**Kick-off: small six-axis collaborative robot arm, with a sunscreen spreading set**

Test laboratories and small workshops want a bench-top arm that works beside people. Our first customer rubs sunscreen over test plates by hand, and the results vary with the person. We will build a six-axis collaborative arm for general sale, plus a spreading finger and plate holder for this customer.

**Volume:** 2,500 arms a year; about 100 get the spreading set.

**Work**
- Payload 3 kg at 500 mm reach, in use all day. Repeatability 0.1 mm.
- At least 150°/s on the three axes nearest the deck and 300°/s on the others.
- A full turn each way on every axis; the last must turn without end.
- The finger presses with about 2 N on plates of 50 x 50 x 2 mm.

**Room and mass**
- The cell is 1 m high inside. The arm and its tool must not reach the ceiling.
- Arm, cable, finger and holder together: 15 kg at most.

**Safety and surroundings**
- No fence; ISO 10218-1. The arm must notice contact, and hold itself up when power fails.
- Indoors, with splashes and dust: IP64 for the arm, not for the finger.

**Interfaces**
- Deck: four M6 screws on a 110 mm circle, and two 5 mm dowels on it.
- Tool face: ISO 9409-1-50-4-M6, with 24 V at 0.5 A, two digital inputs, two digital outputs and two analogue inputs.
- Our existing control box: 48 V and a two-wire serial bus. Typical draw 100 W, box included.

**Cost:** €5,500 factory cost for the arm, without control box and spreading set.

**Means:** we are a mid-sized automation builder with machining, sheet-metal work, welding, printing and assembly. Regional suppliers cover castings, forgings, extrusions, plastics, rubber, pressings, springs, gears, motors, electronics and coatings.

**Design reasoning**

## How long the links may be

With the tool pointing down, its axis stands 112 mm to one side of the base axis and 85 mm beyond wrist 1. A reach of 500 mm therefore needs √(500² − 112²) − 85 = 402 mm of upper arm and forearm. The ceiling allows about 585 mm. I take 243.65 + 213.25 = 457 mm. The greatest reach is then √(542² + 112²) = 554 mm, and at 500 mm the elbow is still bent by 57°, well away from the straight pose where control is lost.

## What 3 kg asks of each axis

The worst case is a level arm with the tool face 575 mm from the shoulder axis. The payload gives 3 × 9.81 × 0.575 = 17 N m, and I estimate 18 N m for the links.

| Axis | Static need, N m | Rated / peak, N m | What sets the rating |
|---|---|---|---|
| Base | none, axis vertical | 39 / 56 | motor |
| Shoulder | about 35 | 39 / 56 | 0.55 N m × 101 × 0.70 |
| Elbow | about 16 | 14 / 28 | gear |
| Wrists | about 4.5 | 8 / 12 | 0.12 N m × 101 × 0.66 |

The elbow is over its rating with a level forearm. The next gear's output bearing is 80 mm across and cannot enter a 76 mm housing. The smaller joint was drawn for mass and cost. Over an even swing from hanging to upright the cubic mean is 0.75 × 16 = 12 N m, or 13 N m with the payload's centre 50 mm beyond the tool face, so the pose can be passed through. It can also be held, as the motor bears 0.3 × 101 × 0.66 = 20 N m and the gear's limit counts only while it turns, but the arm cannot work close to it all day with 3 kg. The elbow must therefore become a third large joint, rated 39 N m. Its gear, bearing and motor weigh 0.33 kg more, and its flange, steel where the medium one is aluminium, about 0.35 kg. They add 0.68 × 9.81 × 0.244 = 1.6 N m to the shoulder's 35 N m, which leaves about 2 of its 39 for the heavier housing; the shoulder's load, the elbow's sideways offset and its range have to be worked out.

## Choices that shape the arm

| Question | Chosen | Rejected, and why |
|---|---|---|
| Joint sizes | three as drawn: two large, one medium, three small; two once the elbow is large | One size: gear, bearing and motor weigh 925 g large and 298 g small. Large wrists add 0.63 × 9.81 × 1.46 = 9 N m at the shoulder, which with the large elbow then needs 46 N m of its 39. Six sizes: twice the tooling and stock |
| Gear | strain wave, 101:1 | Planetary: 3 arcminutes of backlash is 0.5 mm at 554 mm |
| Contact sensing | motor current | Six torque sensors: too much of the €5,500 |
| Turn counting | stored, confirmed by the operator at start | Multi-turn encoders: more cost in every joint |
| Wires | inside, through hollow shafts | Outside: they wrap round the arm in a full turn |

## One joint, from output to cap

Each housing is a tee. Its barrel holds the joint and its side port carries the neighbour. The order inside is flange, toothed ring, crossed roller bearing, flexspline, end plate, motor, brake, heat plate and drive board. The roller bearing takes the tipping load, so the motor shaft carries only its own parts. The toothed ring, with 202 teeth against 200, is the output.

At 180°/s the large motor turns at 3,030 rpm; at 360°/s a wrist motor turns at 6,060 rpm. The motor encoder's 1,024 lines give 4 × 1,024 × 101 counts in a joint turn, or 3 arcseconds each. A second encoder reads the output. It sits on a 10 mm tube that runs back through the shaft from the flange.

The cap's seam slants. Over the low side of the housing's rim a straight driver reaches the encoder ring's set screw.

## Holding the arm without power

A disc brake's coil must pull off the whole clamping force. I use a pin that drops between three spokes of a wheel on the motor shaft, so a 12 mm solenoid lifts it with 0.9 N. The wheel slips between two bronze washers, which spares the gear from a dead stop. In the large joint 180 N on two faces at 8.3 mm mean radius, with friction of 0.25, gives 0.75 N m. Times 101 that is 76 N m, against 35 N m of load. The medium and small clutches give 37 and 13 N m.

The price is free travel: up to 120° at the motor, or 1.2° at the joint, before the pin catches, and some slip after that. Over shoulder, elbow and wrist 1 the free travel alone lowers the tool face by up to (575 + 331 + 118) × 0.0207 = 21 mm. Whether that is too much beside people has to be tested; more spokes would shorten it, but leave the pin less time to fall between them.

## Wires through turning joints

Power and bus run from board to board through tubes whose end bushes are 6.8 mm inside, and take each joint's turn as twist. Ties, and a clip in the foot, keep the twist off the plugs. The last axis has a slip ring. A small board behind the tool face makes the 24 V and the signals there, so the ring needs only four circuits.

## A finger that weighs its own load

Through the arm, 2 N at 0.26 m is 0.5 N m at the elbow, too little to tell from gear friction. The finger therefore slides freely and its weight is the load. Stem 41 g, disc 66 g, rods 74 g, and holder with tip about 24 g make 205 g, or 2.0 N. An unsealed ball bush guides the stem, because seal lips would drag. A 10 mm stroke absorbs height errors.

## Pieces, materials and processes

| Pieces | Material | Process, and what it asks |
|---|---|---|
| Six housings, elbow bend | aluminium A380 | Die cast, as 15,000 housings a year pay for the dies; drafted, with stock left where seats are milled |
| Heat plates | aluminium A380 | Die cast, seats milled |
| Foot, arm tubes, tool flange | aluminium 6061-T6 | Turned, so that seats run true; anodised |
| Gear end plates | aluminium 6061-T6 | Turned, rim and bearing seat in one chucking |
| Output flanges | steel C45 (large), aluminium 7075-T6 | Turned |
| Motor shafts | 42CrMo4 | Turned from tempered bar, seats ground |
| Cable tubes | stainless 304 | Sawn and ground |
| Brake wheels, friction washers | spring steel, phosphor bronze | Blanked flat |
| Brake pins | 42CrMo4 | Cold headed, hardened, ground |
| Caps, wire bridges | PP, PA6-GF30 | Injection moulded, drafted |
| Seam bands, slide rings, cap gaskets | NBR, PTFE, EPDM foam | Sliced from tube, turned, die cut |
| Foot plate, holder base | aluminium 5052-H32 | Laser cut |
| Tool sleeve, plate holder | acetal | Turned and milled; 100 a year pay for no mould |
| Fingertip | silicone | Moulded |

Gears, bearings, motors, solenoids, encoders, seals and the slip ring are bought.

## Seams that come apart

At each of the ten seams a spigot enters a lip and is held by radial screws under a rubber band. A 3 mm dowel allows one angle only. In a large seam the brake's 76 N m at 40 mm radius is 1,900 N, or 190 N for each of ten M3 screws. An O-ring closes each spigot, a foam gasket each cap and a lip seal each turning gap, behind a slide ring that fills 0.8 of its 1 mm.

Each gear is stacked aside on its end plate and slid into its housing. Brake, heat plate and board follow from the cap side. The arm is then built outward from the foot, and wires are threaded and plugged at each seam. The outside cable ends in the foot on a plug and two lugs, so it can be changed without opening a joint.

## Check against the brief

The model that follows still has the medium elbow. Its release waits for the large one, for the stops or turn counters named below, and for the buyer's answer on full turns.

| Target | Verdict |
|---|---|
| 500 mm reach | Met: 554 mm |
| 3 kg all day | Missed at the elbow in work close to a level forearm: 16 N m against 14 rated. Shoulder and wrists are within rating at rest, with the payload's centre at the tool face and the medium elbow; the shoulder's load with the large one to be worked out, moving cycles to be tested |
| 0.1 mm repeatability | To be tested |
| 150 and 300°/s | Met by the drive ratings: 180 and 360°/s |
| Full turns, last axis endless | Missed at the elbow: ±159°, where the wrist 2 housing meets the shoulder's, as 213 × sin 21° is 76 mm, the sum of their radii. The model's limit is still 162°, where wrist 1 would meet it, and has to be lowered. Missed at the shoulder: its joint turns fully, but the deck stops the upper arm about 117° from upright. Met on the others, if the rest of the arm is posed clear. Question to the buyer: are these two ranges enough? A taller foot would not free the shoulder, as the elbow bend then swings into the foot; at the elbow, wrist 2 folds into the upper arm whatever the link lengths |
| 2 N finger load | Met by weight, with the tool upright only; bush friction to be tested. The 50 mm plate fits its 50.4 mm nest and stands 0.2 mm proud |
| 1 m ceiling | Met: about 870 mm with the finger up |
| 15 kg | Met on estimate: 12.9 kg with the medium elbow, which leaves 2.1 kg for what the large one adds; to be weighed |
| Contact sensing, ISO 10218-1 | To be tested; the safety functions' performance level has to be calculated |
| Holds without power | Slip torques exceed the static loads on every axis; sag and stopping to be tested |
| IP64, 100 W | To be tested |
| Deck, tool face, tool signals, 48 V and bus | Deck met: four M6 and two 5 mm dowels on 110 mm. Tool face met: four M6 on 50 mm, 31.5 mm pilot. Signals met: two digital inputs, two outputs, two analogue inputs; 0.6 A at 24 V. Box not shown: 48 V and a bus pair are drawn, but it must also give 600 W, precharge the arm, take up returned energy and slow the joints in a stop; to be checked against its data |
| €5,500 | Not costed; parts and hours have to be added up before release. Shared joint sizes, current sensing, stored turns and die castings serve it |

Other weak spots: the wires wear if full turns are frequent, and are changed with the joint; their life in turns has to be tested, and finer strands chosen if it is too short for all-day work. An operator who confirms a wrong turn at start can overtwist them, because no axis has a hard stop. This stays open: base, wrist 1 and wrist 2 need a stop just past their full turns, or a turn counter that runs without power. Deck and links already keep shoulder and elbow from a full turn.

design.py (build123d, millimetres) builds the pieces and their assembly, and ends with product, the parts list, where each made piece names the folder of its shop programs. Its other words: bodies: what moves as one, the first standing still; joins: how the copies of a body hold; joints: a tree, each at 0 in the pose drawn; holds_by: the pair that keeps a setting, or hand, or load; stops: copies that meet at the end of a range; couples: gears, screws, belts and cables; springs: their two ends; order: each copy with the way it comes from, and how far; show: about six seconds of the product at work; stands: false if it is held, hung or bolted down; mounted: what a wall, door or bench holds; part_of: the larger machine; yearly: how many are made in a year; spec: the ratings, loads, sizes and flows of such a product; drives: what moves each axis; tools: tool points with their payload; harnesses: wires and cables with their ends, holds and runs, cut to length. Part 1 of 3:

FILE: design.py
"""Six-axis collaborative arm, 3 kg at 500 mm, with a sunscreen spreading finger and its plate holder."""

import math
from dataclasses import dataclass
from functools import cache

from build123d import *


# ---------------------------------------------------------------- links and pose
SHOULDER_HEIGHT, UPPER_ARM, FOREARM = 151.9, 243.65, 213.25
SHOULDER_OFFSET, ELBOW_OFFSET, WRIST_OFFSET, TOOL_OFFSET = 119.85, 92.85, 85.35, 81.9
AXES = ("base", "shoulder", "elbow", "wrist 1", "wrist 2", "wrist 3")
POSE = (-51, -5.5, 115, 36, 122.5, 150)
ELBOW_TRAVEL = 162  # each way from straight; the controller allows 360, but here the wrist 1 housing reaches the shoulder

# ---------------------------------------------------------------- sizes that all joints share
WALL, SLEEVE_WALL, RIB, DRAFT, STOCK = 3, 2.5, 3, 1, 0.6  # of the die castings
SEAM_GAP, BAND_T, BAND_STRETCH, SLIDE_RING_T, LIP_T, SEAM_THREAD = 1, 1, 0.4, 0.8, 3, 6
FIT, SLIP, PRESS, BOND, LEAD_IN = 0.02, 0.01, 0.005, 0.03, 0.4  # a side: pilots, sliding seats, k5 journals, glue lines; chamfers
SEAM_FIT = 0.045  # a side: H8/e8, so that a seam's spigot still slides in when both halves are coated
RATIO = 101  # 200 and 202 teeth, the toothed ring is the output
TUBE_R, TUBE_BORE_R, SHAFT_BORE_R, BRAKE_SEAT_R, RING_SEAT_R = 5, 4.1, 5.5, 7, 6.5
TUBE_LEAD_IN, TUBE_LEAD_ANGLE = 1.3, 18  # ISO 3601-2, for the slip ring's O-ring
PRELOAD_GAP = 1  # the wave washer's room behind the shaft's front bearing
CAM_W, CAM_HUB, KEY_W, KEY_LENGTH, KEY_SINK = 5, 8, 3, 6, 1.8  # wave generator and its DIN 6885 key
SPLINE_SPIGOT, GEAR_DOWEL_D, GEAR_DOWEL_LENGTH, GEAR_DOWEL_OUT = 2, 2, 10, 2
SEAL_GAP, SEAL_STOP, SEAL_WALL, FLANGE_BOSS, TUBE_STOP, TUBE_PRESS = 0.3, 0.7, 1, 1.5, 0.8, 0.015  # seats of shaft seals and cable tube
DOWEL_D, SEAM_DOWEL_LENGTH, SEAM_DOWEL_IN, SEAM_NOTCH_DEPTH, PLATE_DOWEL_LENGTH = 3, 6, 2.5, 4, 8  # they clock seams and heat plates
DOWEL_PRESS = 0.01  # a side: the hole that holds an ISO 2338 m6 dowel is reamed under size
WHEEL_R, WHEEL_ROOT_R, WHEEL_BORE_R, WHEEL_T = 17.6, 9.5, 7.05, 1  # light and springy, as the pin stops it dead
SPOKES, SPOKE_W, SPOKE_TIP_W, SPOKE_BLEND, SPOKE_CORNER = 3, 3.8, 1.6, 6, 0.5
WASHER_T, CLUTCH_FLATS, CLUTCH_SQUEEZE, CLUTCH_ADJUST = 0.8, 13, 1.5, 0.4  # the brake's slip clutch; its nut is set within 0.4 each way
CLUTCH_PITCH, CLUTCH_NUT_AF, CLUTCH_NUT_T = 0.5, 17, 2
PIN_AT, PIN_ANGLE, PIN_STROKE, PIN_LIFT, PIN_D, PIN_LENGTH, PIN_STUD = 16.2, 122, 2.6, 0.8, 5, 17.2, 4
PIN_THREAD, PIN_BLANK_D, PIN_CHAMFER, PIN_SOCKET_AF, PIN_SOCKET_DEPTH = 3, 2.68, 0.2, 2, 1.6
PIN_NECK_D, PIN_NECK = 2.2, 1  # DIN 76-B undercut, so that the plunger screws home on the pin's shoulder
GUIDE_D, GUIDE_H, Z_GUIDE, BOSS_BORE, BOSS_H, BOSS_THREAD = 8, 8, 0.4, 5.8, 11.2, 4  # the pin's DIN 179 bush and its boss on the heat plate
SOLENOID_D, SOLENOID_H, SOLENOID_NOSE, SOLENOID_THREAD, SOLENOID_PITCH = 12, 12.5, 3, 9, 0.75  # its origin is its shoulder
SOLENOID_AF, SOLENOID_HEX_H, KNOB_AF = 10, 3, 5.5  # hexagons for a socket
Z_SOLENOID = Z_GUIDE + GUIDE_H + SOLENOID_NOSE
PLUNGER_R, PLUNGER_FLOAT = (1.9, 2.8, 1.1), 0.2  # radii of neck, armature and tail
PLUNGER_END, ARMATURE, KNOB = -0.4, (6.6, 11.2), (15.4, 16.9)  # heights with the pin lifted
SPRING_D, SPRING_WIRE, SPRING_COILS, SPRING_FITTED, SPRING_FREE = 4.7, 0.3, 4, 3.6, 7.5  # 0.8 N lifted, 0.3 N fallen
PLATE_T, PLATE_PILOT, POST_H, POST_ANGLES = 3, 1.5, 3, (154, -108)  # heat plate
BRIDGE_Y, BRIDGE_H, BRIDGE_T, BRIDGE_W, BRIDGE_LEG_R = 9.5, 16.5, 2, 3, 3.1  # the wire bridge stands on the third post
TONGUE_ANGLE, TONGUE_LENGTH, TIE_BAR, TIE_BAR_R = 207, 9.5, (9.5, -5.2), 1.5  # where its two cable ties go
PAD_ANGLE, PAD_SIZE, PAD_T = -62, (8, 13), 1.6  # gap pad under the power stage
MOTOR_HEAD, OUTPUT_HEAD = (12.3, 77), (8.3, 20)  # radius and angle of the encoder readers
MOTOR_DISC_R, OUTPUT_DISC_R, ENCODER_HUB_R, ENCODER_HUB_H, READER_H, READER_GAP = 13.2, 9.5, 8.5, 5, 2.1, 0.5  # encoder rings
SET_SCREW_Z, SET_SCREW_ANGLE, SET_SCREW_LENGTH = 3, 156, 4  # a driver reaches it over the low side of the rim, between solenoid and brake socket
GROMMET_BORE_R, GROMMET_R, GROMMET_H, GROMMET_GRIP = 3.4, 4.9, 1.5, 0.03
BOARD_T, BOARD_HOLE_R, LEAD_ANGLE, LEAD_SLOT = 1.6, 5.6, -140, 8
CAP_WALL, CAP_DRAFT, CAP_RIM, CAP_SKIRT, CAP_SINK, CAP_ANGLES = 2, 2.5, 1.5, 2.7, 3.4, (55, -55, 180)
CAP_LIP_R, FLUTE_R, FLUTE_DEPTH = 1, 8, 0.5  # round the screws' recesses; the flute runs down from the far screw
GASKET_T, GASKET_SQUEEZED = 3, 2  # closed-cell EPDM
O_RING_CORD, O_RING_SQUEEZED, O_RING_GROOVE, O_RING_CHAMFER, SEAL_H, SEAL_W = 1, 0.75, 1.5, 1.4, 2.5, 2.5
SLIP_RING_D, SLIP_RING_H, SLIP_RING_STEM, SLIP_RING_POST = 12.5, 11, 7, 10  # its origin is the cable tube's end
BLENDS = ((-1.32, 1.2), (1.06, 1.16))  # in barrel radii: where a blend leaves the barrel (z) and meets the port (x)
BEARINGS = {"6700": (10, 15, 4), "6802": (15, 24, 5), "6803": (17, 26, 5), "6804": (20, 32, 7)}
SHAFT_SEALS = {15: (21, 3), 17: (23, 3), 20: (28, 4)}  # shaft: outside and width
PITCH = {2: 0.4, 2.5: 0.45, 3: 0.5, 4: 0.7, 5: 0.8, 6: 1}
CLEARANCE = {2: 2.2, 2.5: 2.9, 3: 3.4, 4: 4.3, 6: 6.6}


def tan(degrees):
    return math.tan(math.radians(degrees))


def polar(r, angle, z=0):
    """A place at that radius and angle, with its x pointing outward."""
    return Rot(0, 0, angle) * Pos(r, 0, z)


def bolt_circle(r, count, z=0, start=0.5):
    return [polar(r, (k + start) * 360 / count, z) for k in range(count)]


@dataclass(eq=False)
class Size:
    """One size of joint. The origin is where its axis (z, toward the cap) crosses its side port's axis (x)."""

    name: str
    r: float  # barrel
    out: float  # to the mouth at the output
    port: float  # to the end of the side port
    band: float  # width of the seam band
    seam: tuple  # height and slant of the cap's seam
    top: tuple  # height, slant and edge radius of the cap's top
    cap_screws: tuple  # thread, length near the port, length opposite
    seam_screws: tuple  # thread, length, count
    gear: tuple  # catalogue size, radii of flexspline, the toothed ring's spigot, toothed ring and output bearing
    o_rings: tuple  # bores of the rings at brim, flange and seam
    stack: tuple  # widths of toothed ring, output bearing, flexspline brim, end plate and ledge
    gear_screws: tuple  # thread, length, count, circle's radius
    flange_screws: tuple  # the same
    motor: tuple  # radii of stator, rotor and rotor seat; stack and end turns
    bearings: tuple  # of the motor shaft: output side, motor side

    def __post_init__(self):
        self.gear_size, self.flex_r, self.pilot_r, self.spline_r, self.gear_r = self.gear
        self.stator_r, self.rotor_r, self.rotor_seat_r, self.iron, self.turns = self.motor
        self.front, self.rear = (BEARINGS[b] for b in self.bearings)
        self.lip_r = self.r - BAND_T
        self.socket_r = self.lip_r - LIP_T
        self.collar_r, self.mouth_r = self.r - 2, self.r - 1.7
        self.sleeve_r = self.stator_r + SLEEVE_WALL
        self.cam_seat_r = self.front[0] / 2 + 1
        self.o_ring_bore = dict(zip(("brim", "flange", "seam"), self.o_rings))
        self.o_ring_r = {which: (bore + O_RING_CORD) / 2 for which, bore in self.o_ring_bore.items()} | {"seam": self.socket_r + O_RING_SQUEEZED / 2}
        self.board_r, self.cap_screw_r, self.post_r = self.r - 4.5, self.r - 6.3, self.stator_r - 1.5
        self.z_lip = -self.out - SEAM_GAP
        self.z_spigot = self.z_lip - self.band + 0.3
        self.z_spline = self.z_lip + 6
        self.z_bearing, self.z_brim, self.z_end_plate, self.z_ledge, self.z_floor = (self.z_spline + sum(self.stack[:k]) for k in range(1, 6))
        self.z_front, self.z_cam = self.z_spline + 1 - self.front[2], self.z_spline + 1.5
        self.z_stator = self.z_end_plate + self.rear[2] + 2.5
        self.z_motor_end = self.z_stator + self.iron + 2 * self.turns
        self.z_rotor_top, self.z_wheel = self.z_motor_end - self.turns, self.z_motor_end + 2
        self.z_nut, self.clutch_spring = self.z_wheel + WHEEL_T + WASHER_T, self.z_wheel - WASHER_T - self.z_rotor_top
        self.z_pin = self.z_wheel + WHEEL_T + PIN_LIFT
        self.z_motor_ring = self.z_motor_end + 6.3
        self.z_plate = self.z_motor_end + 10
        self.z_board = self.z_plate + PLATE_T + POST_H
        self.z_output_ring = self.z_board + BOARD_T + READER_H + READER_GAP
        self.z_boss = self.z_spigot - FLANGE_BOSS
        self.z_tube_foot, self.z_tube_top = self.z_boss + TUBE_STOP, self.z_output_ring + ENCODER_HUB_H + 0.2
        self.z_front_seal = self.z_front - PRELOAD_GAP - SHAFT_SEALS[self.front[0]][1]
        self.z_rear_seal = self.z_end_plate + self.rear[2] + SEAL_GAP + SHAFT_SEALS[self.rear[0]][1]


LARGE = Size("Large", r=44, out=59, port=59.85, band=8, seam=(31, 20), top=(54, 5, 8), cap_screws=(3, 16, 30), seam_screws=(3, 8, 10),
             gear=(17, 22, 24.5, 30, 40), o_rings=(65, 46, 79), stack=(6.5, 16.5, 3, 3, 5.5), gear_screws=(3, 30, 12, 37), flange_screws=(3, 20, 12, 27),
             motor=(30, 17, 9, 16, 3.5), bearings=("6803", "6804"))
MEDIUM = Size("Medium", r=38, out=47, port=47, band=7, seam=(25, 23), top=(55, 0, 10), cap_screws=(3, 20, 35), seam_screws=(2.5, 8, 8),
              gear=(14, 18, 19.5, 25, 35), o_rings=(55, 37, 67), stack=(6, 14, 2.5, 3, 5.5), gear_screws=(3, 25, 8, 32), flange_screws=(3, 20, 8, 22),
              motor=(25, 14.5, 8, 14, 3), bearings=("6802", "6803"))
SMALL = Size("Small", r=32, out=42.5, port=41.85, band=6.5, seam=(29, 12), top=(46, 3, 8), cap_screws=(2.5, 12, 20), seam_screws=(2.5, 8, 6),
             gear=(11, 14.2, 15.5, 20.5, 29), o_rings=(46, 29, 55), stack=(5, 11, 2, 2.5, 5), gear_screws=(2.5, 20, 8, 26.3), flange_screws=(2.5, 16, 6, 17.8),
             motor=(19, 11.5, 8, 12, 2), bearings=("6802", "6803"))
SIZES = (LARGE, LARGE, MEDIUM, SMALL, SMALL, SMALL)
Z_SLIP_ARM = SMALL.z_board + BOARD_T + SLIP_RING_POST - SMALL.z_tube_top

# ---------------------------------------------------------------- foot, tubes, bend, tool
FOOT_R, FOOT_SKIRT, FOOT_H = 64, 18, SHOULDER_HEIGHT + LARGE.z_lip
FOOT_BOLT_R, FOOT_POCKET_D, FOOT_BOLT_SEAT = 55, 11, 15
FOOT_SLOPE = math.degrees(math.atan2(FOOT_R - LARGE.r, FOOT_H - LARGE.band - FOOT_SKIRT))
# The bevel round a pocket's mouth runs between two ovals: height over the cone, shift down it, length, width and end radius
FOOT_MOUTH = ((0.2, 2, 40, 12.5, 3.5), (-1.5, 5, 33.4, 9.8, 3))
FOOT_PLATE_R, FOOT_PLATE_T, FOOT_RECESS, FOOT_RECESS_R, FOOT_PLATE_SCREW_R = 49, 3, 3.5, 49.5, 44
FOOT_SEAL_R, FOOT_GROOVE_W, FOOT_GROOVE_DEPTH, THICK_CORD = 39, 2, 1.15, 1.5
FOOT_BORE_R, EARTH_LEDGE_R, EARTH_LEDGE_Z, EARTH_LEDGE_T = 38, 28, 28, 8
LEDGE_SCREW_R, LEDGE_ANGLES, LUG_T = 33, (-10, 25, 180), 0.8  # earth, screen and wire clip
WIRE_CLIP_BORE, WIRE_CLIP_T, WIRE_CLIP_W, WIRE_CLIP_REACH = 4, 1, 9, 9
GLAND_ANGLE, GLAND_Z, GLAND_SEAT, GLAND_SPOT_D, GLAND_THREAD, GLAND_PITCH = 90, 16, 61, 23, 16, 1.5
UPPER_TUBE_R, UPPER_BORE_R, UPPER_LENGTH = 34, 29, UPPER_ARM - LARGE.port - MEDIUM.port
SPIGOT_WALL = 5  # of the arm tubes
BEND_X, BEND_Z = 45.5, ELBOW_OFFSET + MEDIUM.z_lip
BEND_DEPTH, BEND_SHIFTS = 60, (12.3, -8.6)  # the hollow from each end curves toward the inside of the bend
FORE_TUBE_R, FORE_BORE_R, FORE_LENGTH = 27, 23, FOREARM - BEND_X - SMALL.port
TOOL_FLANGE_R, TOOL_FLANGE_H, TOOL_FLANGE_FLOOR = 31.5, TOOL_OFFSET + SMALL.z_lip, 13
TOOL_BOLT_R, TOOL_PILOT_R, TOOL_RECESS, TOOL_DOWEL_D = 25, 15.75, 6, 6  # ISO 9409-1-50-4-M6
TOOL_BOARD_R, TOOL_POST_R, TOOL_POST_H = 24, 20.5, 3
Z_TOOL_FLOOR = TOOL_FLANGE_FLOOR - TOOL_FLANGE_H
CONNECTOR_ANGLE, CONNECTOR_Z, CONNECTOR_SEAT, CONNECTOR_FLAT, CONNECTOR_NUT = 180, -15, 30, 13, 2.5
ADAPTER_R, ADAPTER_T, ADAPTER_THREAD, ADAPTER_PITCH, ADAPTER_NECK = 39, 10, 68, 1.5, 11
ADAPTER_SCREW_SEAT, ADAPTER_DOWEL_DEPTH = 5.5, 4.6
SLEEVE_R, SLEEVE_END, SLEEVE_FRONT = 40, 91, 31
BUSH_D, BUSH_H, BUSH_SEAT_D, Z_BUSH = 15, 24, 14.93, 65  # LM8, without seals, which would drag on the finger's load
CLIP_T, CLIP_GROOVE_D, CLIP_GROOVE_W = 1, 15.7, 1.1  # DIN 472
STEM_D, STEM_END, ROD_D, ROD_HOLE_D, ROD_AT, ROD_END, FINGER_STROKE = 8, 126, 10, 10.6, 16, 104, 10
WEIGHT_D, WEIGHT_T = 45, 6  # with stem and rods, the 200 g of the finger
Z_WEIGHT = SLEEVE_END - SLEEVE_FRONT - FINGER_STROKE - WEIGHT_T
Z_COLLET, Z_CROSS_PIN, Z_FINGER, FINGER_R, FINGER_END = 118, 122, 129, 11, 151
CROSS_PIN_D, CROSS_PIN_LENGTH, COLLET_R, FINGER_COLLAR_R, FINGER_COLLAR_T = 3, 26, 6.5, 9, 2
PEG = ((4, Z_FINGER), (4, Z_FINGER + 6), (4.4, Z_FINGER + 7), (4.4, Z_FINGER + 12), (2.5, Z_FINGER + 15), (0, Z_FINGER + 15))
HOLDER_AT, HOLDER_W, HOLDER_H, HOLDER_BASE_T, HOLDER_CORNER, HOLDER_BOLTS = (330, -15), 148, 23, 8, 4, 120
SAMPLE_W, SAMPLE_T, NEST_DEPTH, NOTCH_AT, NOTCH_W, NOTCH_DEPTH = 50, 2, 1.8, 38, 22, 6
NEST_W, NEST_RELIEF, NEST_LEAD_IN, HOLDER_CHAMFER = SAMPLE_W + 0.4, 6, 1, 0.8

# ---------------------------------------------------------------- electrics
BUS = ("+48V", "GND", "RS485_A", "RS485_B")
TRUNK = ("+48V", "GND", "RS485_A", "+48V", "GND", "RS485_B")  # as far as the elbow, the supply has two wires a pole
BOX_FUSE, WRIST_FUSE, TOOL_FUSE, BOARD_FUSE = 10, 5, 0.75, 0.5  # A, slow
BUS_AMPS = (*[BOX_FUSE] * 3, *[WRIST_FUSE] * 3, TOOL_FUSE)  # what the fuses let into each drive board and the tool board without end
TOOL_PINS = {"AI2": "white", "AI3": "brown", "DI1": "green", "DI0": "yellow", "+24V": "grey", "DO1": "pink", "DO0": "blue", "GND": "red"}
TOOL_SOCKETS = (polar(16, 50), polar(7, CONNECTOR_ANGLE))
PLUG_H = {LARGE: 18, MEDIUM: 18, SMALL: 11.5}  # from a drive board's underside to the top of its motor plug
BUS_LENGTHS = (206, 171, 227, 357, 136, 136)  # free lengths from hold to hold, into each drive board
TRUNK_R, BUS_R = 2.1, 1.5  # of the bundles in their braid
AXIS_TAIL, PORT_TAIL, FOOT_TAIL = {LARGE: 39, MEDIUM: 33, SMALL: 25}, 28, 55  # from a plug to its hold
MOTOR_LEADS = {LARGE: (57, 22), MEDIUM: (56, 24), SMALL: (47, 26)}  # length and AWG
BRAKE_LEADS, COIL_EXIT, COIL_TAPE = (19, 21), -63, 51  # round the can and on to the socket; where they leave the can, and where they are taped to it
BRUSH_LEADS, RING_LEADS, TOOL_LEADS = 23, 143, 23
BASE_CABLE_D, BASE_CORES, EARTH_CORE, SCREEN_CORE = 9, 24, 51, 40  # and the stripped lengths
SOLENOID_OHMS = 160


# ---------------------------------------------------------------- shared sketches, holes and patterns
def section(*corners, rounds=()):
    """Half section to revolve about z. A corner is (r, z) or (r, z, chamfer); rounds are (corner's index, radius)."""
    with BuildSketch(Plane.XZ) as sketch:
        Polygon(*[c[:2] for c in corners], align=None)
        for c in corners:
            if len(c) == 3:
                chamfer(sketch.vertices().sort_by_distance((*c[:2], 0))[0], c[2])
        for k, radius in rounds:
            fillet(sketch.vertices().sort_by_distance((*corners[k], 0))[0], radius)
    return sketch.sketch


def annulus(r0, r1, z0, z1):
    return section((r0, z0), (r1, z0), (r1, z1), (r0, z1))


@cache
def ring(r0, r1, z0, z1):
    with BuildPart() as part:
        revolve(annulus(r0, r1, z0, z1))
    return part.part


def drill_depth(d, depth):
    return depth + 3 * PITCH[d]


@cache
def tapped(d, depth):
    """A blind tapped hole from the origin down, with its tap drill and point."""
    core, deep = (d - PITCH[d]) / 2, drill_depth(d, depth)
    with BuildPart() as hole:
        revolve(section((0, 0), (0, -deep - 0.6 * core), (core, -deep), (core, -depth), (d / 2, -depth), (d / 2, 0)))
    return hole.part


@cache
def countersunk(d, depth):
    """The seat of an ISO 10642 screw, from the origin down."""
    head, r = 1.12 * d, d / 2 + 0.1
    with BuildPart() as hole:
        revolve(section((0, 0.1), (0, -depth), (r, -depth), (r, r - head), (head + 0.1, 0.1)))
    return hole.part


# A seam's frame lies on the end of the lip, with z toward the piece whose spigot goes in.
def port_seam(j):
    return Pos(j.port, 0, 0) * Rot(0, 90, 0)


def seam_holes(j, r, seam=Pos()):
    return [seam * p * Rot(0, 90, 0) for p in bolt_circle(r, j.seam_screws[2], -j.band / 2)]


def seam_dowel(j, seam=Pos()):
    """Pressed into the lip, under the band; it stands into the socket, so that the spigot goes in at one angle only."""
    return seam * Pos(j.lip_r, 0, SEAM_DOWEL_IN - j.band) * Rot(0, 90, 0)


def dowel_hole(depth):
    return ring(0, DOWEL_D / 2 - DOWEL_PRESS, -depth, 0)


def notch_floor(j):
    return 0.3 - j.band + SEAM_NOTCH_DEPTH


def notch_end(j):
    return j.lip_r - SEAM_DOWEL_LENGTH - 0.5


@cache
def seam_notch(j, end_r):
    """The dowel's way in a spigot's end; it stops short of the O-ring."""
    with BuildPart() as cut:
        with BuildSketch(Plane.XY.offset(notch_floor(j))):
            SlotCenterPoint((j.socket_r, 0), (end_r, 0), DOWEL_D + SLIP)
        extrude(amount=-SEAM_NOTCH_DEPTH - 1)
    return cut.part


@cache
def lip_cut(j):
    """What is machined off a seam's outer half: end face, socket, the band's seat, the radial screw seats and the dowel's hole."""
    with BuildPart() as cut:
        revolve(section((0, -j.band), (j.socket_r, -j.band), (j.socket_r, 0, O_RING_CHAMFER), (j.lip_r, 0), (j.lip_r, -j.band),
                        (j.r + 3, -j.band), (j.r + 3, 2), (0, 2)))
        with Locations(*seam_holes(j, j.lip_r)):
            add(countersunk(j.seam_screws[0], LIP_T + 1))
        with Locations(seam_dowel(j)):
            add(dowel_hole(LIP_T + 1))
    return cut.part


def slanted(z, angle):
    return Plane(Pos(0, 0, z) * Rot(0, -angle, 0))


def cap_screw_seats(j):
    """For each cap screw: its angle, its length, the height of its head's seat and of the housing's boss."""
    d, near, far = j.cap_screws
    for angle, length in zip(CAP_ANGLES, (near, near, far)):
        seat = round(j.top[0] + polar(j.cap_screw_r, angle).position.X * tan(j.top[1]) - CAP_SINK, 1)
        yield angle, length, seat, seat - length + 2 * d


def o_ring_groove(j, which, z, way):
    r = j.o_ring_r[which]
    return annulus(r - O_RING_GROOVE / 2, r + O_RING_GROOVE / 2, *sorted((z, z + way * O_RING_SQUEEZED)))


def gear_holes(j, z):
    return bolt_circle(j.gear_screws[3], j.gear_screws[2], z)


def gear_dowel(j, z=0):
    return polar(j.gear_screws[3], 180, z)


def dowel_room(j):
    return gear_dowel(j, j.z_ledge + GEAR_DOWEL_OUT) * ring(0, GEAR_DOWEL_D / 2 + 0.05, -GEAR_DOWEL_LENGTH - 0.5, 0.5)


def flange_holes(j, z):
    return bolt_circle(j.flange_screws[3], j.flange_screws[2], z, start=0)


def flange_screw_seat(j):
    return j.z_bearing + 2 * j.flange_screws[0] - j.flange_screws[1]


def plate_holes(j, z):
    return bolt_circle(j.stator_r + 4, 2, z)


def plate_dowel(j, z=0):
    """Its boss stands between two of the gear's screws."""
    return polar(j.stator_r + 4, 180 - 360 / j.gear_screws[2], z)


def bridge_place(j, z=0):
    return Pos(math.sqrt(j.post_r ** 2 - BRIDGE_Y ** 2), BRIDGE_Y, z)


def post_holes(j, z):
    return [bridge_place(j, z), *(polar(j.post_r, a, z) for a in POST_ANGLES)]


def pad_place(j, z=0):
    return polar(j.stator_r - 3.5, PAD_ANGLE, z)


def lead_out(j):
    return polar(j.stator_r + 1.5, LEAD_ANGLE, j.z_motor_end - 1.2) * Rot(0, 90, 0)


def sockets(j):
    """Radius and angle of a drive board's sockets: bus through the axis, bus through the port, motor, brake, and in a wrist the slip ring."""
    return {"J1": (j.r - 14, 77), "J2": (j.r - 15.5, 0), "J3": (j.stator_r - 3, LEAD_ANGLE), "J4": (17, 180), **({"J5": (23.2, -95)} if j is SMALL else {})}


# ---------------------------------------------------------------- housings
def wedge(r, a, b):
    with BuildPart() as part:
        with BuildSketch(Plane.XZ):
            Polygon((0, 0), (3 * r * a[0], 3 * r * a[1]), (3 * r * b[0], 3 * r * b[1]), align=None)
        extrude(amount=2 * r, both=True)
    return part.part


@cache
def tee(r):
    """Barrel and side port of one diameter, with tangent blends that fade out toward their flanks."""
    barrel = Solid.make_cylinder(r, 3 * r, Plane((0, 0, -1.5 * r), (-1, 0, 0))) - wedge(r, (1, BLENDS[0][0]), (1, BLENDS[1][0]))
    port = Solid.make_cylinder(r, 1.5 * r + 1, Plane((-1, 0, 0), (0, 0, 1), (1, 0, 0))) & wedge(r, (BLENDS[0][1], -1), (BLENDS[1][1], 1))
    faces = [f for f in [*barrel.faces(), *port.faces()] if f.geom_type != GeomType.PLANE or max(map(abs, f.normal_at())) > 0.99]
    for z, x in BLENDS:
        side = math.copysign(1, z)
        net = [[(k * r * u, y, k * r * w) for k, y in ((0, -r), (2, -r), (2, r), (0, r))] for u, w in ((1, z), (1, side), (x, side))]
        faces.append(Face.make_bezier_surface(net, [[3, 1, 1, 3]] * 3))
    return Solid(Shell(faces)).fix()


@cache
def housing_skin(j):
    with BuildPart() as skin:
        add(tee(j.r))
        split(bisect_by=slanted(*j.seam), keep=Keep.BOTTOM)
        split(bisect_by=Plane.XY.offset(-j.out - STOCK), keep=Keep.TOP)
        split(bisect_by=Plane.YZ.offset(j.port + STOCK), keep=Keep.BOTTOM)
    return skin.part


@cache
def motor_sleeve(j):
    """What stands in the housing's cap side: motor sleeve, its ribs, and the bosses of heat plate and cap"""
    low, bore = j.z_floor - 1, j.stator_r - STOCK / 2
    lean = (j.z_plate + STOCK - low) * tan(DRAFT)
    with BuildPart() as sleeve:
        revolve(section((bore - lean, low), (j.sleeve_r + lean, low), (j.sleeve_r, j.z_plate + STOCK), (bore, j.z_plate + STOCK)))
        bosses = [*plate_holes(j, j.z_plate + STOCK), plate_dowel(j, j.z_plate + STOCK), *(polar(j.cap_screw_r, a, z) for a, _, _, z in cap_screw_seats(j))]
        for angle, reach, top in ((90, j.r, j.z_plate), (-90, j.r, j.z_plate), (plate_dowel(j).orientation.Z, j.r, min(j.z_plate, j.seam[0] - j.r * tan(j.seam[1]) + 4)),
                                  (180, j.cap_screw_r, min(j.z_plate, bosses[-1].position.Z))):
            with BuildSketch(Plane(polar((j.stator_r + reach) / 2, angle, top - 2))):
                Rectangle(reach - j.stator_r - 3, RIB)
            extrude(amount=low - top + 2, taper=-DRAFT)
        for x, y, top in (p.position for p in bosses):
            with Locations((x, y, low)):
                Cone(2.9 + (top - low) * tan(DRAFT), 2.9, top - low, align=(Align.CENTER, Align.CENTER, Align.MIN))
        for angle in CAP_ANGLES:
            top = j.seam[0] + polar(j.r - WALL, angle).position.X * tan(j.seam[1]) - 2.5
            with BuildSketch(Plane(polar(j.r - 4.2, angle, top))):
                Rectangle(3.6, 4.6)
            extrude(amount=low - top, taper=-DRAFT)
        with BuildSketch(Plane(polar(j.stator_r + 1, LEAD_ANGLE, j.z_motor_end - j.turns - 1))):
            Rectangle(8, LEAD_SLOT)
        extrude(amount=20, taper=-2 * DRAFT, mode=Mode.SUBTRACT)
    return sleeve.part


@cache
def port_room(j):
    """The side port's hollow: it wraps round the gear's wall and the motor sleeve, and lets the wires up to the cap."""
    mouth, length = j.socket_r - STOCK, j.port + STOCK - 6
    with BuildPart() as room:
        with Locations(port_seam(j) * Pos(0, 0, STOCK)):
            Cone(mouth - length * tan(DRAFT), mouth, length, align=(Align.CENTER, Align.CENTER, Align.MAX))
        revolve(section((0, -j.r), (j.r, -j.r), (j.r, j.z_floor - 0.5),
                        *((j.sleeve_r + (j.z_plate + STOCK - z) * tan(DRAFT), z) for z in (j.z_floor - 0.1, j.r)), (0, j.r)), mode=Mode.SUBTRACT)
    return room.part


@cache
def gear_room(j):
    mouth, z0, z1 = j.gear_r - STOCK / 2, -j.out - STOCK, j.z_ledge - STOCK
    with BuildPart() as room:
        revolve(section((0, z0), (mouth, z0), (mouth - (z1 - z0) * tan(DRAFT), z1), (j.stator_r - 2, z1), (j.stator_r - 2.3, j.z_floor), (0, j.z_floor), rounds=[(2, 1)]))
    return room.part


@cache
def cap_room(j):
    with BuildPart() as room:
        revolve(section((0, j.z_floor), *((j.r - WALL + (z - j.seam[0]) * tan(DRAFT), z) for z in (j.z_floor, j.top[0])), (0, j.top[0])))
    return room.part


@cache
def housing_casting(j):
    with BuildPart() as casting:
        add(housing_skin(j))
        add(cap_room(j), mode=Mode.SUBTRACT)
        add(motor_sleeve(j))
        add(gear_room(j), mode=Mode.SUBTRACT)
        add(port_room(j), mode=Mode.SUBTRACT)
    return casting.part


def make_housing(j):
    with BuildPart() as housing:
        add(housing_casting(j))
        # Mouth, gear seat, ledge and stator seat
        revolve(section((0, -j.out - 1), (j.r + 1, -j.out - 1), (j.r + 1, -j.out), (j.mouth_r, -j.out), (j.mouth_r, 2.5 - j.out), (j.gear_r, 2.5 - j.out, LEAD_IN),
                        (j.gear_r, j.z_ledge), (j.stator_r - 1, j.z_ledge), (j.stator_r - 1, j.z_stator + j.turns), (j.stator_r, j.z_stator + j.turns),
                        (j.stator_r, j.z_plate, LEAD_IN), (j.sleeve_r + 0.4, j.z_plate), (j.sleeve_r + 0.4, j.z_plate + 1), (0, j.z_plate + 1)), mode=Mode.SUBTRACT)
        with Locations(*plate_holes(j, j.z_plate)):
            add(ring(0, 3.5, 0, 1), mode=Mode.SUBTRACT)
            add(tapped(2.5, 6), mode=Mode.SUBTRACT)
        with Locations(plate_dowel(j, j.z_plate)):
            add(ring(0, 3.5, 0, 1), mode=Mode.SUBTRACT)
            add(dowel_hole(PLATE_DOWEL_LENGTH - PLATE_T + 1), mode=Mode.SUBTRACT)
        with Locations(*gear_holes(j, 0)):
            add(ring(0, j.gear_screws[0] / 2, j.z_ledge - 1, j.z_floor + 3), mode=Mode.SUBTRACT)
        add(dowel_room(j), mode=Mode.SUBTRACT)
        with Locations(*(polar(j.cap_screw_r, a, z) for a, _, _, z in cap_screw_seats(j))):
            add(tapped(j.cap_screws[0], 2 * j.cap_screws[0] + 1), mode=Mode.SUBTRACT)
        with Locations(port_seam(j)):
            add(lip_cut(j), mode=Mode.SUBTRACT)
    return housing.part


# ---------------------------------------------------------------- caps and seams
def seam_oval(j, r, lift):
    """Where a cylinder of radius r meets the cap's seam, lifted along z."""
    with BuildSketch(slanted(j.seam[0] + lift, j.seam[1])) as oval:
        Ellipse(r / math.cos(math.radians(j.seam[1])), r)
    return oval.sketch


def gasket_gap(j):
    return GASKET_SQUEEZED / math.cos(math.radians(j.seam[1]))


@cache
def cap_dome(j, inset):
    high = j.top[0] + 10
    with BuildPart() as dome:
        Cone(*(j.r - inset - (z - j.seam[0]) * tan(CAP_DRAFT) for z in (0, high)), high, align=(Align.CENTER, Align.CENTER, Align.MIN))
        split(bisect_by=slanted(j.top[0] - inset, j.top[1]), keep=Keep.BOTTOM)
        fillet(dome.faces().sort_by(Axis.Z)[-1].edges(), j.top[2] - inset)
    return dome.part


def notch(j, angle, z, width):
    """Round at a cap screw and open toward the outside."""
    with BuildSketch(Plane(polar(j.cap_screw_r + 5, angle, z))) as sketch:
        SlotCenterToCenter(10, width)
    return sketch.sketch


@cache
def cap_outside(j):
    gap = gasket_gap(j)
    with BuildPart() as outside:
        add(cap_dome(j, 0))
        for angle, _, seat, _ in cap_screw_seats(j):
            extrude(notch(j, angle, seat, 2 * j.cap_screws[0] + 0.3), amount=8, taper=-6, mode=Mode.SUBTRACT)
            fillet(outside.edges(Select.NEW), CAP_LIP_R)
        with Locations(Pos(FLUTE_DEPTH - j.r - FLUTE_R, 0, j.seam[0]) * Rot(0, CAP_DRAFT, 90)):
            Cylinder(FLUTE_R, j.top[0], mode=Mode.SUBTRACT)
        loft([seam_oval(j, j.r + CAP_RIM + 0.05, gap - CAP_SKIRT - 1), seam_oval(j, j.r + CAP_RIM - 0.1, gap + 0.6), seam_oval(j, j.r - 1.5, gap + 2.5)], ruled=True)
        split(bisect_by=slanted(j.seam[0] + gap - CAP_SKIRT, j.seam[1]), keep=Keep.TOP)
    return outside.part


@cache
def cap_inside(j):
    gap, d = gasket_gap(j), j.cap_screws[0]
    with BuildPart() as inside:
        add(cap_dome(j, CAP_WALL))
        for angle, _, seat, boss in cap_screw_seats(j):
            extrude(notch(j, angle, boss, 2 * d), amount=seat - boss, taper=-0.6, mode=Mode.SUBTRACT)
            extrude(notch(j, angle, seat - 1.6, 2 * d + 3.4), amount=8, taper=-6, mode=Mode.SUBTRACT)
            with Locations(polar(j.cap_screw_r, angle, boss - 1)):
                Cone(d / 2 + 0.1 + (seat - boss) * tan(0.6), d / 2 + 0.1, seat - boss + 1, align=(Align.CENTER, Align.CENTER, Align.MIN))
        loft([seam_oval(j, j.r + 0.4, gap - CAP_SKIRT - 1), seam_oval(j, j.r + 0.25, gap)])
    return inside.part


def make_cap(j):
    with BuildPart() as cap:
        add(cap_outside(j))
        add(cap_inside(j), mode=Mode.SUBTRACT)
    return cap.part


def make_cap_gasket(j):
    stretch = 1 / math.cos(math.radians(j.seam[1]))
    with BuildPart() as gasket:
        with BuildSketch():
            Ellipse((j.r - 0.1) * stretch, j.r)
            Ellipse((j.r - 3.1) * stretch, j.r - 3.1, mode=Mode.SUBTRACT)
        extrude(amount=GASKET_T)
    return gasket.part


def make_seam_band(j):
    # As cut: stretched onto its seat, it stands proud by as much
    return ring(j.lip_r - BAND_STRETCH, j.r, -j.band, 0)


def make_slide_ring(j):
    return ring(j.collar_r + 0.05, j.r - 0.2, 0, SLIDE_RING_T)


# ---------------------------------------------------------------- made pieces inside a joint
def make_output_flange(j):
    seat_r, seat_z, seal_r, d = j.front[1] / 2 + SLIP, j.z_front - PRELOAD_GAP, SHAFT_SEALS[j.front[0]][0] / 2, j.flange_screws[0]
    with BuildPart() as flange:
        revolve(section((TUBE_BORE_R, j.z_boss, 0.2), (8, j.z_boss), (8 + FLANGE_BOSS, j.z_spigot), (j.socket_r - SEAM_FIT, j.z_spigot, LEAD_IN),
                        (j.socket_r - SEAM_FIT, j.z_lip), (j.collar_r, j.z_lip), (j.collar_r, j.z_lip + 3, LEAD_IN), (j.spline_r + 2, j.z_lip + 3), (j.spline_r + 2, j.z_spline + 1.5),
                        (j.spline_r + SLIP, j.z_spline + 1.5, LEAD_IN), (j.spline_r + SLIP, j.z_spline), (seat_r, j.z_spline, LEAD_IN), (seat_r, seat_z),
                        (seal_r, seat_z, 0.2), (seal_r, j.z_front_seal), (TUBE_R, j.z_front_seal, LEAD_IN), (TUBE_R, j.z_tube_foot), (TUBE_BORE_R, j.z_tube_foot)))
        revolve(o_ring_groove(j, "flange", j.z_spline, -1), mode=Mode.SUBTRACT)
        with Locations(*flange_holes(j, 0)):
            add(ring(0, CLEARANCE[d] / 2, j.z_spigot, j.z_spline + 1), mode=Mode.SUBTRACT)
            add(ring(0, d, j.z_spigot, flange_screw_seat(j)), mode=Mode.SUBTRACT)
        with Locations(*seam_holes(j, j.socket_r, Pos(0, 0, j.z_lip))):
            add(tapped(j.seam_screws[0], SEAM_THREAD), mode=Mode.SUBTRACT)
        with Locations((0, 0, j.z_lip)):
            add(seam_notch(j, notch_end(j)), mode=Mode.SUBTRACT)
    return flange.part


SET_SCREW = polar(ENCODER_HUB_R, SET_SCREW_ANGLE, SET_SCREW_Z) * Rot(0, 90, 0)


def make_cable_tube(j):
    """Its foot is pressed into the flange; the output encoder ring slides on its other end. There the small tube leads the slip ring's O-ring in; tumbling rounds the edges."""
    with BuildPart() as tube:
        revolve(section((TUBE_BORE_R, j.z_tube_foot), (TUBE_R + TUBE_PRESS, j.z_tube_foot), (TUBE_R + TUBE_PRESS, j.z_front_seal), (TUBE_R - SLIP, j.z_front_seal),
                        (TUBE_R - SLIP, j.z_tube_top), (TUBE_BORE_R, j.z_tube_top)))
        if j is SMALL:
            with Locations((0, 0, j.z_tube_top)):
                Cone(TUBE_BORE_R, TUBE_BORE_R + TUBE_LEAD_IN * tan(TUBE_LEAD_ANGLE), TUBE_LEAD_IN, align=(Align.CENTER, Align.CENTER, Align.MAX), mode=Mode.SUBTRACT)
    return tube.part


def make_end_plate(j):
    seat_r, seat_z, seal_r, top = j.rear[1] / 2 + SLIP, j.z_end_plate + j.rear[2], SHAFT_SEALS[j.rear[0]][0] / 2, j.z_rear_seal + SEAL_STOP
    with BuildPart() as plate:
        revolve(section((seat_r, j.z_end_plate, LEAD_IN), (j.gear_r - FIT, j.z_end_plate), (j.gear_r - FIT, j.z_ledge, LEAD_IN), (seat_r + 3, j.z_ledge),
                        (seat_r + 3, seat_z + 1.5, LEAD_IN), (seal_r + SEAL_WALL, seat_z + 1.5), (seal_r + SEAL_WALL, top, 0.2), (seal_r - 1.5, top),
                        (seal_r - 1.5, j.z_rear_seal), (seal_r, j.z_rear_seal), (seal_r, seat_z, SEAL_GAP), (seat_r, seat_z)))
        revolve(o_ring_groove(j, "brim", j.z_end_plate, 1), mode=Mode.SUBTRACT)
        with Locations(*gear_holes(j, j.z_ledge)):
            Hole(CLEARANCE[j.gear_screws[0]] / 2)
        with Locations(gear_dowel(j, j.z_ledge)):
            Hole(GEAR_DOWEL_D / 2 - DOWEL_PRESS)
    return plate.part


def key_place(j):
    return Pos(j.cam_seat_r - KEY_SINK, 0, j.z_cam + CAM_HUB / 2) * Rot(0, 90, 0)


def make_key():
    with BuildPart() as key:
        with BuildSketch():
            SlotOverall(KEY_LENGTH, KEY_W)
        extrude(amount=KEY_W)
    return key.part


def flats_end(j):
    return j.z_wheel - WASHER_T - 2 * CLUTCH_ADJUST


def make_motor_shaft(j):
    front, rear, collar = j.front[0] / 2 + PRESS, j.rear[0] / 2 + PRESS, j.rear[0] / 2 + 1.3
    start, end, rotor = j.z_front_seal + LEAD_IN, j.z_plate - 1.5, j.z_stator + j.turns
    with BuildPart() as shaft:
        revolve(section((SHAFT_BORE_R, start), (front, start, LEAD_IN), (front, j.z_spline + 1), (j.cam_seat_r - SLIP, j.z_spline + 1, 0.3),
                        (j.cam_seat_r - SLIP, j.z_cam + CAM_HUB), (collar, j.z_cam + CAM_HUB), (collar, j.z_end_plate), (rear, j.z_end_plate), (rear, rotor),
                        (j.rotor_seat_r - BOND, rotor), (j.rotor_seat_r - BOND, j.z_rotor_top), (BRAKE_SEAT_R, j.z_rotor_top), (BRAKE_SEAT_R, j.z_motor_ring, 0.2),
                        (RING_SEAT_R - BOND, j.z_motor_ring), (RING_SEAT_R - BOND, end, 0.3), (SHAFT_BORE_R, end)))
        with Locations(key_place(j)):
            add(make_key(), mode=Mode.SUBTRACT)
        # Two flats drive the clutch's washers
        with Locations(*bolt_circle(CLUTCH_FLATS / 2, 2, flats_end(j), start=0)):
            Box(2, 2 * BRAKE_SEAT_R, end - flats_end(j), align=(Align.MIN, Align.CENTER, Align.MIN), mode=Mode.SUBTRACT)
    return shaft.part


def make_brake_wheel():
    """Stopped from 6060 rpm, it takes its own 0.035 J as a spring: 480 N on the pin and 1000 MPa in the spoke."""
    root = math.sqrt(WHEEL_ROOT_R ** 2 - SPOKE_W ** 2 / 4) - 0.1
    with BuildPart() as wheel:
        with BuildSketch() as star:
            Circle(WHEEL_ROOT_R)
            with PolarLocations(0, SPOKES):
                Polygon((root, -SPOKE_W / 2), (WHEEL_R, -SPOKE_TIP_W / 2), (WHEEL_R, SPOKE_TIP_W / 2), (root, SPOKE_W / 2), align=None)
            fillet(star.vertices().sort_by_distance((0, 0, 0))[:2 * SPOKES], SPOKE_BLEND)
            fillet(star.vertices().sort_by_distance((0, 0, 0))[-2 * SPOKES:], SPOKE_CORNER)
        extrude(amount=WHEEL_T)
        Hole(WHEEL_BORE_R)
    return wheel.part


def make_friction_washer():
    """One lies on each face of the brake wheel and turns with the shaft, so that nothing slips on spring or nut."""
    with BuildPart() as washer:
        revolve(annulus(0, WHEEL_ROOT_R, 0, WASHER_T))
        with BuildSketch():
            Circle(WHEEL_BORE_R)
            Rectangle(CLUTCH_FLATS + 2 * (WHEEL_BORE_R - BRAKE_SEAT_R), 2 * WHEEL_ROOT_R, mode=Mode.INTERSECT)
        extrude(amount=WASHER_T, mode=Mode.SUBTRACT)
    return washer.part


def make_brake_pin():
    r, stud, end, run_out = PIN_D / 2 - FIT, PIN_THREAD / 2, PIN_LENGTH + PIN_STUD, PIN_LENGTH + PIN_NECK
    with BuildPart() as pin:
        revolve(section((0, 0), (r, 0, PIN_CHAMFER), (r, PIN_LENGTH, PIN_CHAMFER), (PIN_NECK_D / 2, PIN_LENGTH), (PIN_NECK_D / 2, run_out),
                        (stud, run_out), (stud, end), (0, end), rounds=[(3, PIN_CHAMFER), (4, PIN_CHAMFER)]))
        with BuildSketch():
            RegularPolygon(PIN_SOCKET_AF / 2, 6, major_radius=False)
        extrude(amount=PIN_SOCKET_DEPTH, mode=Mode.SUBTRACT)
    return pin.part


def make_brake_spring():
    return ring(SPRING_D / 2 - SPRING_WIRE, SPRING_D / 2, 0, SPRING_FITTED)


BOSS = polar(PIN_AT, PIN_ANGLE, BOSS_H)


@cache
def heat_plate_casting(j):
    """The origin lies on the face that sits on the motor sleeve."""
    seat_r = BEARINGS["6700"][1] / 2
    with BuildPart() as plate:
        with BuildSketch(Plane.XY.offset(-STOCK)):
            Circle(j.sleeve_r)
            SlotCenterToCenter(2 * (j.stator_r + 4), 7, rotation=90)
            SlotCenterPoint(plate_dowel(j).position / 2, plate_dowel(j).position, 7)
        extrude(amount=PLATE_T + STOCK, taper=2)
        revolve(section((j.stator_r - 3.2, 0), (j.stator_r - 3, -PLATE_PILOT - STOCK), (j.stator_r + 0.4, -PLATE_PILOT - STOCK), (j.stator_r + 0.6, 0)))
        revolve(section((0, 1), (seat_r + 2.2, 1), (seat_r + 2, 5.2), (0, 5.2)))
        with BuildSketch(Plane.XY.offset(PLATE_T)):
            with Locations(*post_holes(j, 0)):
                Circle(2.6)
        extrude(amount=POST_H + STOCK, taper=4)
        # The brake pin's boss, cored and tied to the hub by a rib
        with BuildSketch(Plane(polar((seat_r + PIN_AT - 3) / 2, PIN_ANGLE, PLATE_T))):
            Rectangle(PIN_AT - seat_r - 3, 2 * RIB)
        extrude(amount=2, taper=5)
        with Locations(BOSS):
            Cone(SOLENOID_D / 2 + (BOSS_H + STOCK) * tan(DRAFT), SOLENOID_D / 2, BOSS_H + STOCK, align=(Align.CENTER, Align.CENTER, Align.MAX))
            Cone(GUIDE_D / 2 - STOCK - GUIDE_H * tan(2 * DRAFT), GUIDE_D / 2 - STOCK, GUIDE_H, align=(Align.CENTER, Align.CENTER, Align.MAX), mode=Mode.SUBTRACT)
        with BuildSketch(Plane(pad_place(j, PLATE_T))):
            RectangleRounded(PAD_SIZE[0] + 0.6, PAD_SIZE[1] + 0.6, 1)
        extrude(amount=POST_H - PAD_T, taper=5)
        with BuildSketch(Plane(polar(MOTOR_HEAD[0] + 0.3, MOTOR_HEAD[1], -STOCK))):
            RectangleRounded(5.2, 7.4, 1)
        extrude(amount=PLATE_T + STOCK, taper=-3, mode=Mode.SUBTRACT)
        revolve(section((0, -STOCK), (seat_r - 0.4, -STOCK), (seat_r - 0.6, 3.5), (seat_r - 1.4, 3.5), (seat_r - 1.5, 5.2), (0, 5.2)), mode=Mode.SUBTRACT)
    return plate.part


def make_heat_plate(j):
    _, seat_d, width = BEARINGS["6700"]
    with BuildPart() as plate:
        add(heat_plate_casting(j))
        revolve(section((0, -3), (j.r, -3), (j.r, 0), (j.stator_r - FIT, 0), (j.stator_r - FIT, -PLATE_PILOT), (0, -PLATE_PILOT)), mode=Mode.SUBTRACT)
        revolve(section((0, -1), (seat_d / 2 + 0.7, -1), (seat_d / 2 + SLIP, -0.3), (seat_d / 2 + SLIP, width),
                        (seat_d / 2 - 1, width), (seat_d / 2 - 1, 6), (0, 6)), mode=Mode.SUBTRACT)
        with Locations(*plate_holes(j, PLATE_T)):
            Hole(CLEARANCE[2.5] / 2)
        with Locations(plate_dowel(j, PLATE_T)):
            Hole(DOWEL_D / 2 + SLIP)
        with Locations(*post_holes(j, PLATE_T + POST_H)):
            add(ring(0, 3, 0, 1), mode=Mode.SUBTRACT)
            Hole(1)
        with Locations(BOSS):
            CounterBoreHole(BOSS_BORE / 2, GUIDE_D / 2, BOSS_H - Z_GUIDE)
            Hole(SOLENOID_THREAD / 2, BOSS_THREAD)
    return plate.part

def make_drive_board(j):
    bar, corner = (bridge_place(j) * Pos(*TIE_BAR)).position, TIE_BAR_R + 0.2
    with BuildPart() as board:
        with BuildSketch():
            Circle(j.board_r)
            Circle(BOARD_HOLE_R, mode=Mode.SUBTRACT)
            # Open toward the rim: cap bosses, solenoid, motor leads, bus wires
            for r, angle, width in (*((j.cap_screw_r, a, 8.4) for a in CAP_ANGLES), (PIN_AT, PIN_ANGLE, SOLENOID_D + 1.2)):
                with Locations(polar(r + 15, angle)):
                    SlotCenterToCenter(30, width, mode=Mode.SUBTRACT)
            for r, angle, width in ((j.sleeve_r + 0.5, LEAD_ANGLE, LEAD_SLOT), (bar.X - corner, 0, 2 * (bar.Y + corner))):
                with Locations(polar(r + 10, angle)):
                    RectangleRounded(20, width, corner, mode=Mode.SUBTRACT)
            with Locations(*post_holes(j, 0)):
                Circle(CLEARANCE[2] / 2, mode=Mode.SUBTRACT)
        extrude(amount=BOARD_T)
    return board.part


def bridge_leg(inset, z):
    return section((0, z), *((BRIDGE_LEG_R - inset + high * tan(DRAFT), high) for high in (z, BRIDGE_H)), (0, BRIDGE_H))


def make_wire_bridge():
    """The wires to the cable tube are tied to its tongue, those from the port to its bar, whose end stands in a corner of the board's notch."""
    bar_r, knee = TIE_BAR_R + (BRIDGE_H + BOARD_T) * tan(DRAFT), (TIE_BAR[0] - 2, 0)
    with BuildPart() as bridge:
        with BuildSketch(Plane.XY.offset(BRIDGE_H)):
            SlotCenterPoint((knee[0] / 2, 0), knee, BRIDGE_W)
            SlotCenterPoint((Vector(knee) + Vector(TIE_BAR)) / 2, knee, BRIDGE_W)
            with Locations(polar(TONGUE_LENGTH, TONGUE_ANGLE)):
                Rectangle(TONGUE_LENGTH, BRIDGE_W, align=(Align.MAX, Align.CENTER))
                RectangleRounded(1.5, BRIDGE_W + 2.4, 0.5, align=(Align.MAX, Align.CENTER))
        extrude(amount=-BRIDGE_T)
        revolve(bridge_leg(0, 0))
        with Locations((*TIE_BAR, -BOARD_T)):
            Cone(TIE_BAR_R, bar_r, BRIDGE_H + BOARD_T, align=(Align.CENTER, Align.CENTER, Align.MIN))
        revolve(bridge_leg(1.1, BRIDGE_T), mode=Mode.SUBTRACT)
        Hole(CLEARANCE[2] / 2)
    return bridge.part


# ---------------------------------------------------------------- bought pieces inside a joint
def make_o_ring(r, cord=O_RING_CORD):
    with BuildPart() as o_ring:
        Torus(r, cord / 2)
    return o_ring.part


def make_wave_washer(j):
    # The ring that its waves fill
    return ring(j.front[1] / 2 - 1.7, j.front[1] / 2 - 0.2, -PRELOAD_GAP, 0)


def make_circular_spline(j):
    """Its ground spigot centres it, and the flange with it, in the output bearing."""
    spigot_r, spigot_end = j.pilot_r - PRESS, j.z_bearing + SPLINE_SPIGOT
    with BuildPart() as spline:
        revolve(section((j.flex_r + 0.1, j.z_spline), (j.spline_r, j.z_spline, 0.3), (j.spline_r, j.z_bearing), (spigot_r, j.z_bearing), (spigot_r, spigot_end, 0.3),
                        (j.flex_r + 0.4, spigot_end), (j.flex_r + 0.4, j.z_bearing), (j.flex_r + 0.1, j.z_bearing)))
        with Locations(*flange_holes(j, j.z_bearing)):
            Hole(CLEARANCE[j.flange_screws[0]] / 2)
    return spline.part


def make_flexspline(j):
    with BuildPart() as hat:
        revolve(section((j.flex_r - 0.4, j.z_spline + 1), (j.flex_r, j.z_spline + 1), (j.flex_r, j.z_end_plate - 1.2), (j.spline_r + 1.5, j.z_end_plate - 1.2),
                        (j.spline_r + 1.5, j.z_brim), (j.gear_r - FIT, j.z_brim), (j.gear_r - FIT, j.z_end_plate), (j.spline_r + 1.5, j.z_end_plate),
                        (j.spline_r + 1.5, j.z_end_plate - 0.8), (j.flex_r - 0.4, j.z_end_plate - 0.8)))
        revolve(o_ring_groove(j, "brim", j.z_brim, 1), mode=Mode.SUBTRACT)
        add(dowel_room(j), mode=Mode.SUBTRACT)
        with Locations(*gear_holes(j, j.z_end_plate)):
            Hole(CLEARANCE[j.gear_screws[0]] / 2)
    return hat.part


def make_wave_generator(j):
    # The elliptical cam with its thin ball bearing, drawn round
    r = j.cam_seat_r
    with BuildPart() as cam:
        revolve(section((r, j.z_spline + 1), (r + 0.5, j.z_spline + 1), (r + 1, j.z_cam), (j.flex_r - 0.5, j.z_cam, 0.3), (j.flex_r - 0.5, j.z_cam + CAM_W, 0.3),
                        (r + 2.5, j.z_cam + CAM_W), (r + 2.5, j.z_cam + CAM_HUB), (r, j.z_cam + CAM_HUB, 0.3)))
        for z in (j.z_cam, j.z_cam + CAM_W - 0.8):
            revolve(annulus(j.flex_r - 3, j.flex_r - 1.5, z, z + 0.8), mode=Mode.SUBTRACT)
        with Locations(key_place(j)):
            Box(2 * CAM_HUB, KEY_W + 2 * FIT, 2 * KEY_W + 0.4, mode=Mode.SUBTRACT)
    return cam.part


def roller_track(j, r, play=0):
    """The vee in which the crossed rollers run, from the output side."""
    middle, half = (j.z_bearing + SEAL_W + j.z_brim) / 2, 0.2 * j.stack[1] + play
    flank = half - (r - j.spline_r)
    return (r, middle - flank), (j.spline_r + half, middle), (r, middle + flank)


def make_output_bearing_inner(j):
    seat_z = j.z_bearing + SPLINE_SPIGOT + 0.3
    with BuildPart() as inner:
        revolve(section((j.pilot_r, j.z_bearing, 0.2), (j.spline_r, j.z_bearing), *roller_track(j, j.spline_r), (j.spline_r, j.z_brim - 0.3),
                        (j.flex_r + 1, j.z_brim - 0.3), (j.flex_r + 1, seat_z), (j.pilot_r, seat_z)))
        with Locations(*(p * Rot(180, 0, 0) for p in flange_holes(j, j.z_bearing))):
            add(tapped(j.flange_screws[0], 2 * j.flange_screws[0] + 1), mode=Mode.SUBTRACT)
    return inner.part


def make_output_bearing_outer(j):
    bore = j.spline_r + 0.6
    with BuildPart() as outer:
        revolve(section((bore, j.z_brim), *roller_track(j, bore, 0.08)[::-1], (bore, j.z_bearing + SEAL_W), (j.spline_r + SEAL_H, j.z_bearing + SEAL_W),
                        (j.spline_r + SEAL_H, j.z_bearing), (j.gear_r - FIT, j.z_bearing, 0.3), (j.gear_r - FIT, j.z_brim, 0.3)))
        add(dowel_room(j), mode=Mode.SUBTRACT)
        with Locations(*gear_holes(j, j.z_brim)):
            Hole(CLEARANCE[j.gear_screws[0]] / 2)
    return outer.part


def make_output_seal(j):
    r, z = j.spline_r, j.z_bearing
    with BuildPart() as seal:
        revolve(section((r + 0.6, z), (r + SEAL_H, z), (r + SEAL_H, z + SEAL_W), (r + 1.7, z + SEAL_W),
                        (r + 1.7, z + 0.8), (r + 1, z + 0.8), (r + 0.6, z + 2.2), (r, z + 2), (r, z + 1.6)))
    return seal.part


def make_shaft_seal(d):
    """The origin lies on its back; its lip points along z, toward the grease."""
    r, rim, width = d / 2, SHAFT_SEALS[d][0] / 2, SHAFT_SEALS[d][1]
    with BuildPart() as seal:
        revolve(section((r + 0.7, 0), (rim, 0, 0.3), (rim, width), (rim - 1, width), (rim - 1, 0.9), (r + 1.2, 0.9), (r + 0.6, width - 0.3), (r, width - 0.5), (r, width - 0.9)))
    return seal.part


def make_bearing_inner(number):
    bore, outside, width = BEARINGS[number]
    r = bore / 2 + 0.16 * (outside - bore)
    with BuildPart() as inner:
        revolve(section((bore / 2, 0, 0.3), (r, 0), (r, width), (bore / 2, width, 0.3)))
    return inner.part


def make_bearing_outer(number):
    bore, outside, width = BEARINGS[number]
    r = bore / 2 + 0.16 * (outside - bore) + 0.2
    with BuildPart() as outer:
        revolve(section((r, 0), (outside / 2, 0, 0.3), (outside / 2, width, 0.3), (r, width)))
    return outer.part


def make_stator(j):
    """Laminated ring with twelve coils; the potted lead-out lies in the motor sleeve's slot."""
    bore, coils = j.rotor_r + 0.5, j.stator_r - 1.6
    with BuildPart() as stator:
        revolve(annulus(bore, j.stator_r - BOND, j.z_stator + j.turns, j.z_motor_end - j.turns))
        with BuildSketch(Plane.XY.offset(j.z_stator)):
            Circle(coils)
            Circle(bore + 1.3, mode=Mode.SUBTRACT)
            with PolarLocations(coils, 12, LEAD_ANGLE + 15):
                Rectangle(2 * (coils - bore), 1, mode=Mode.SUBTRACT)
        extrude(amount=j.z_motor_end - j.z_stator)
        with Locations(lead_out(j)):
            Box(2.4, LEAD_SLOT - 2, 4, align=(Align.CENTER, Align.CENTER, Align.MAX))
    return stator.part


def make_rotor(j):
    """Steel hub with ten magnets."""
    with BuildPart() as rotor:
        revolve(section((j.rotor_seat_r, j.z_stator + j.turns, 0.2), (j.rotor_r, j.z_stator + j.turns), (j.rotor_r, j.z_motor_end - j.turns), (j.rotor_seat_r, j.z_motor_end - j.turns)))
        with Locations(*bolt_circle(j.rotor_r, 10, (j.z_stator + j.z_motor_end) / 2)):
            Box(3.6, 1, j.iron, mode=Mode.SUBTRACT)
    return rotor.part


def make_clutch_spring(j):
    # The sleeve that its waves fill
    return ring(BRAKE_SEAT_R + 0.25, WHEEL_ROOT_R, 0, j.clutch_spring)


def make_clutch_nut():
    with BuildPart() as nut:
        with BuildSketch():
            RegularPolygon(CLUTCH_NUT_AF / 2, 6, major_radius=False)
        extrude(amount=CLUTCH_NUT_T)
        Hole(BRAKE_SEAT_R)
    return nut.part


def make_brake_bush():
    with BuildPart() as bush:
        revolve(section((PIN_D / 2, 0), (GUIDE_D / 2 - 0.2, 0), (GUIDE_D / 2 + 2 * PRESS, 1), (GUIDE_D / 2 + 2 * PRESS, GUIDE_H), (PIN_D / 2, GUIDE_H, 0.2)))
    return bush.part
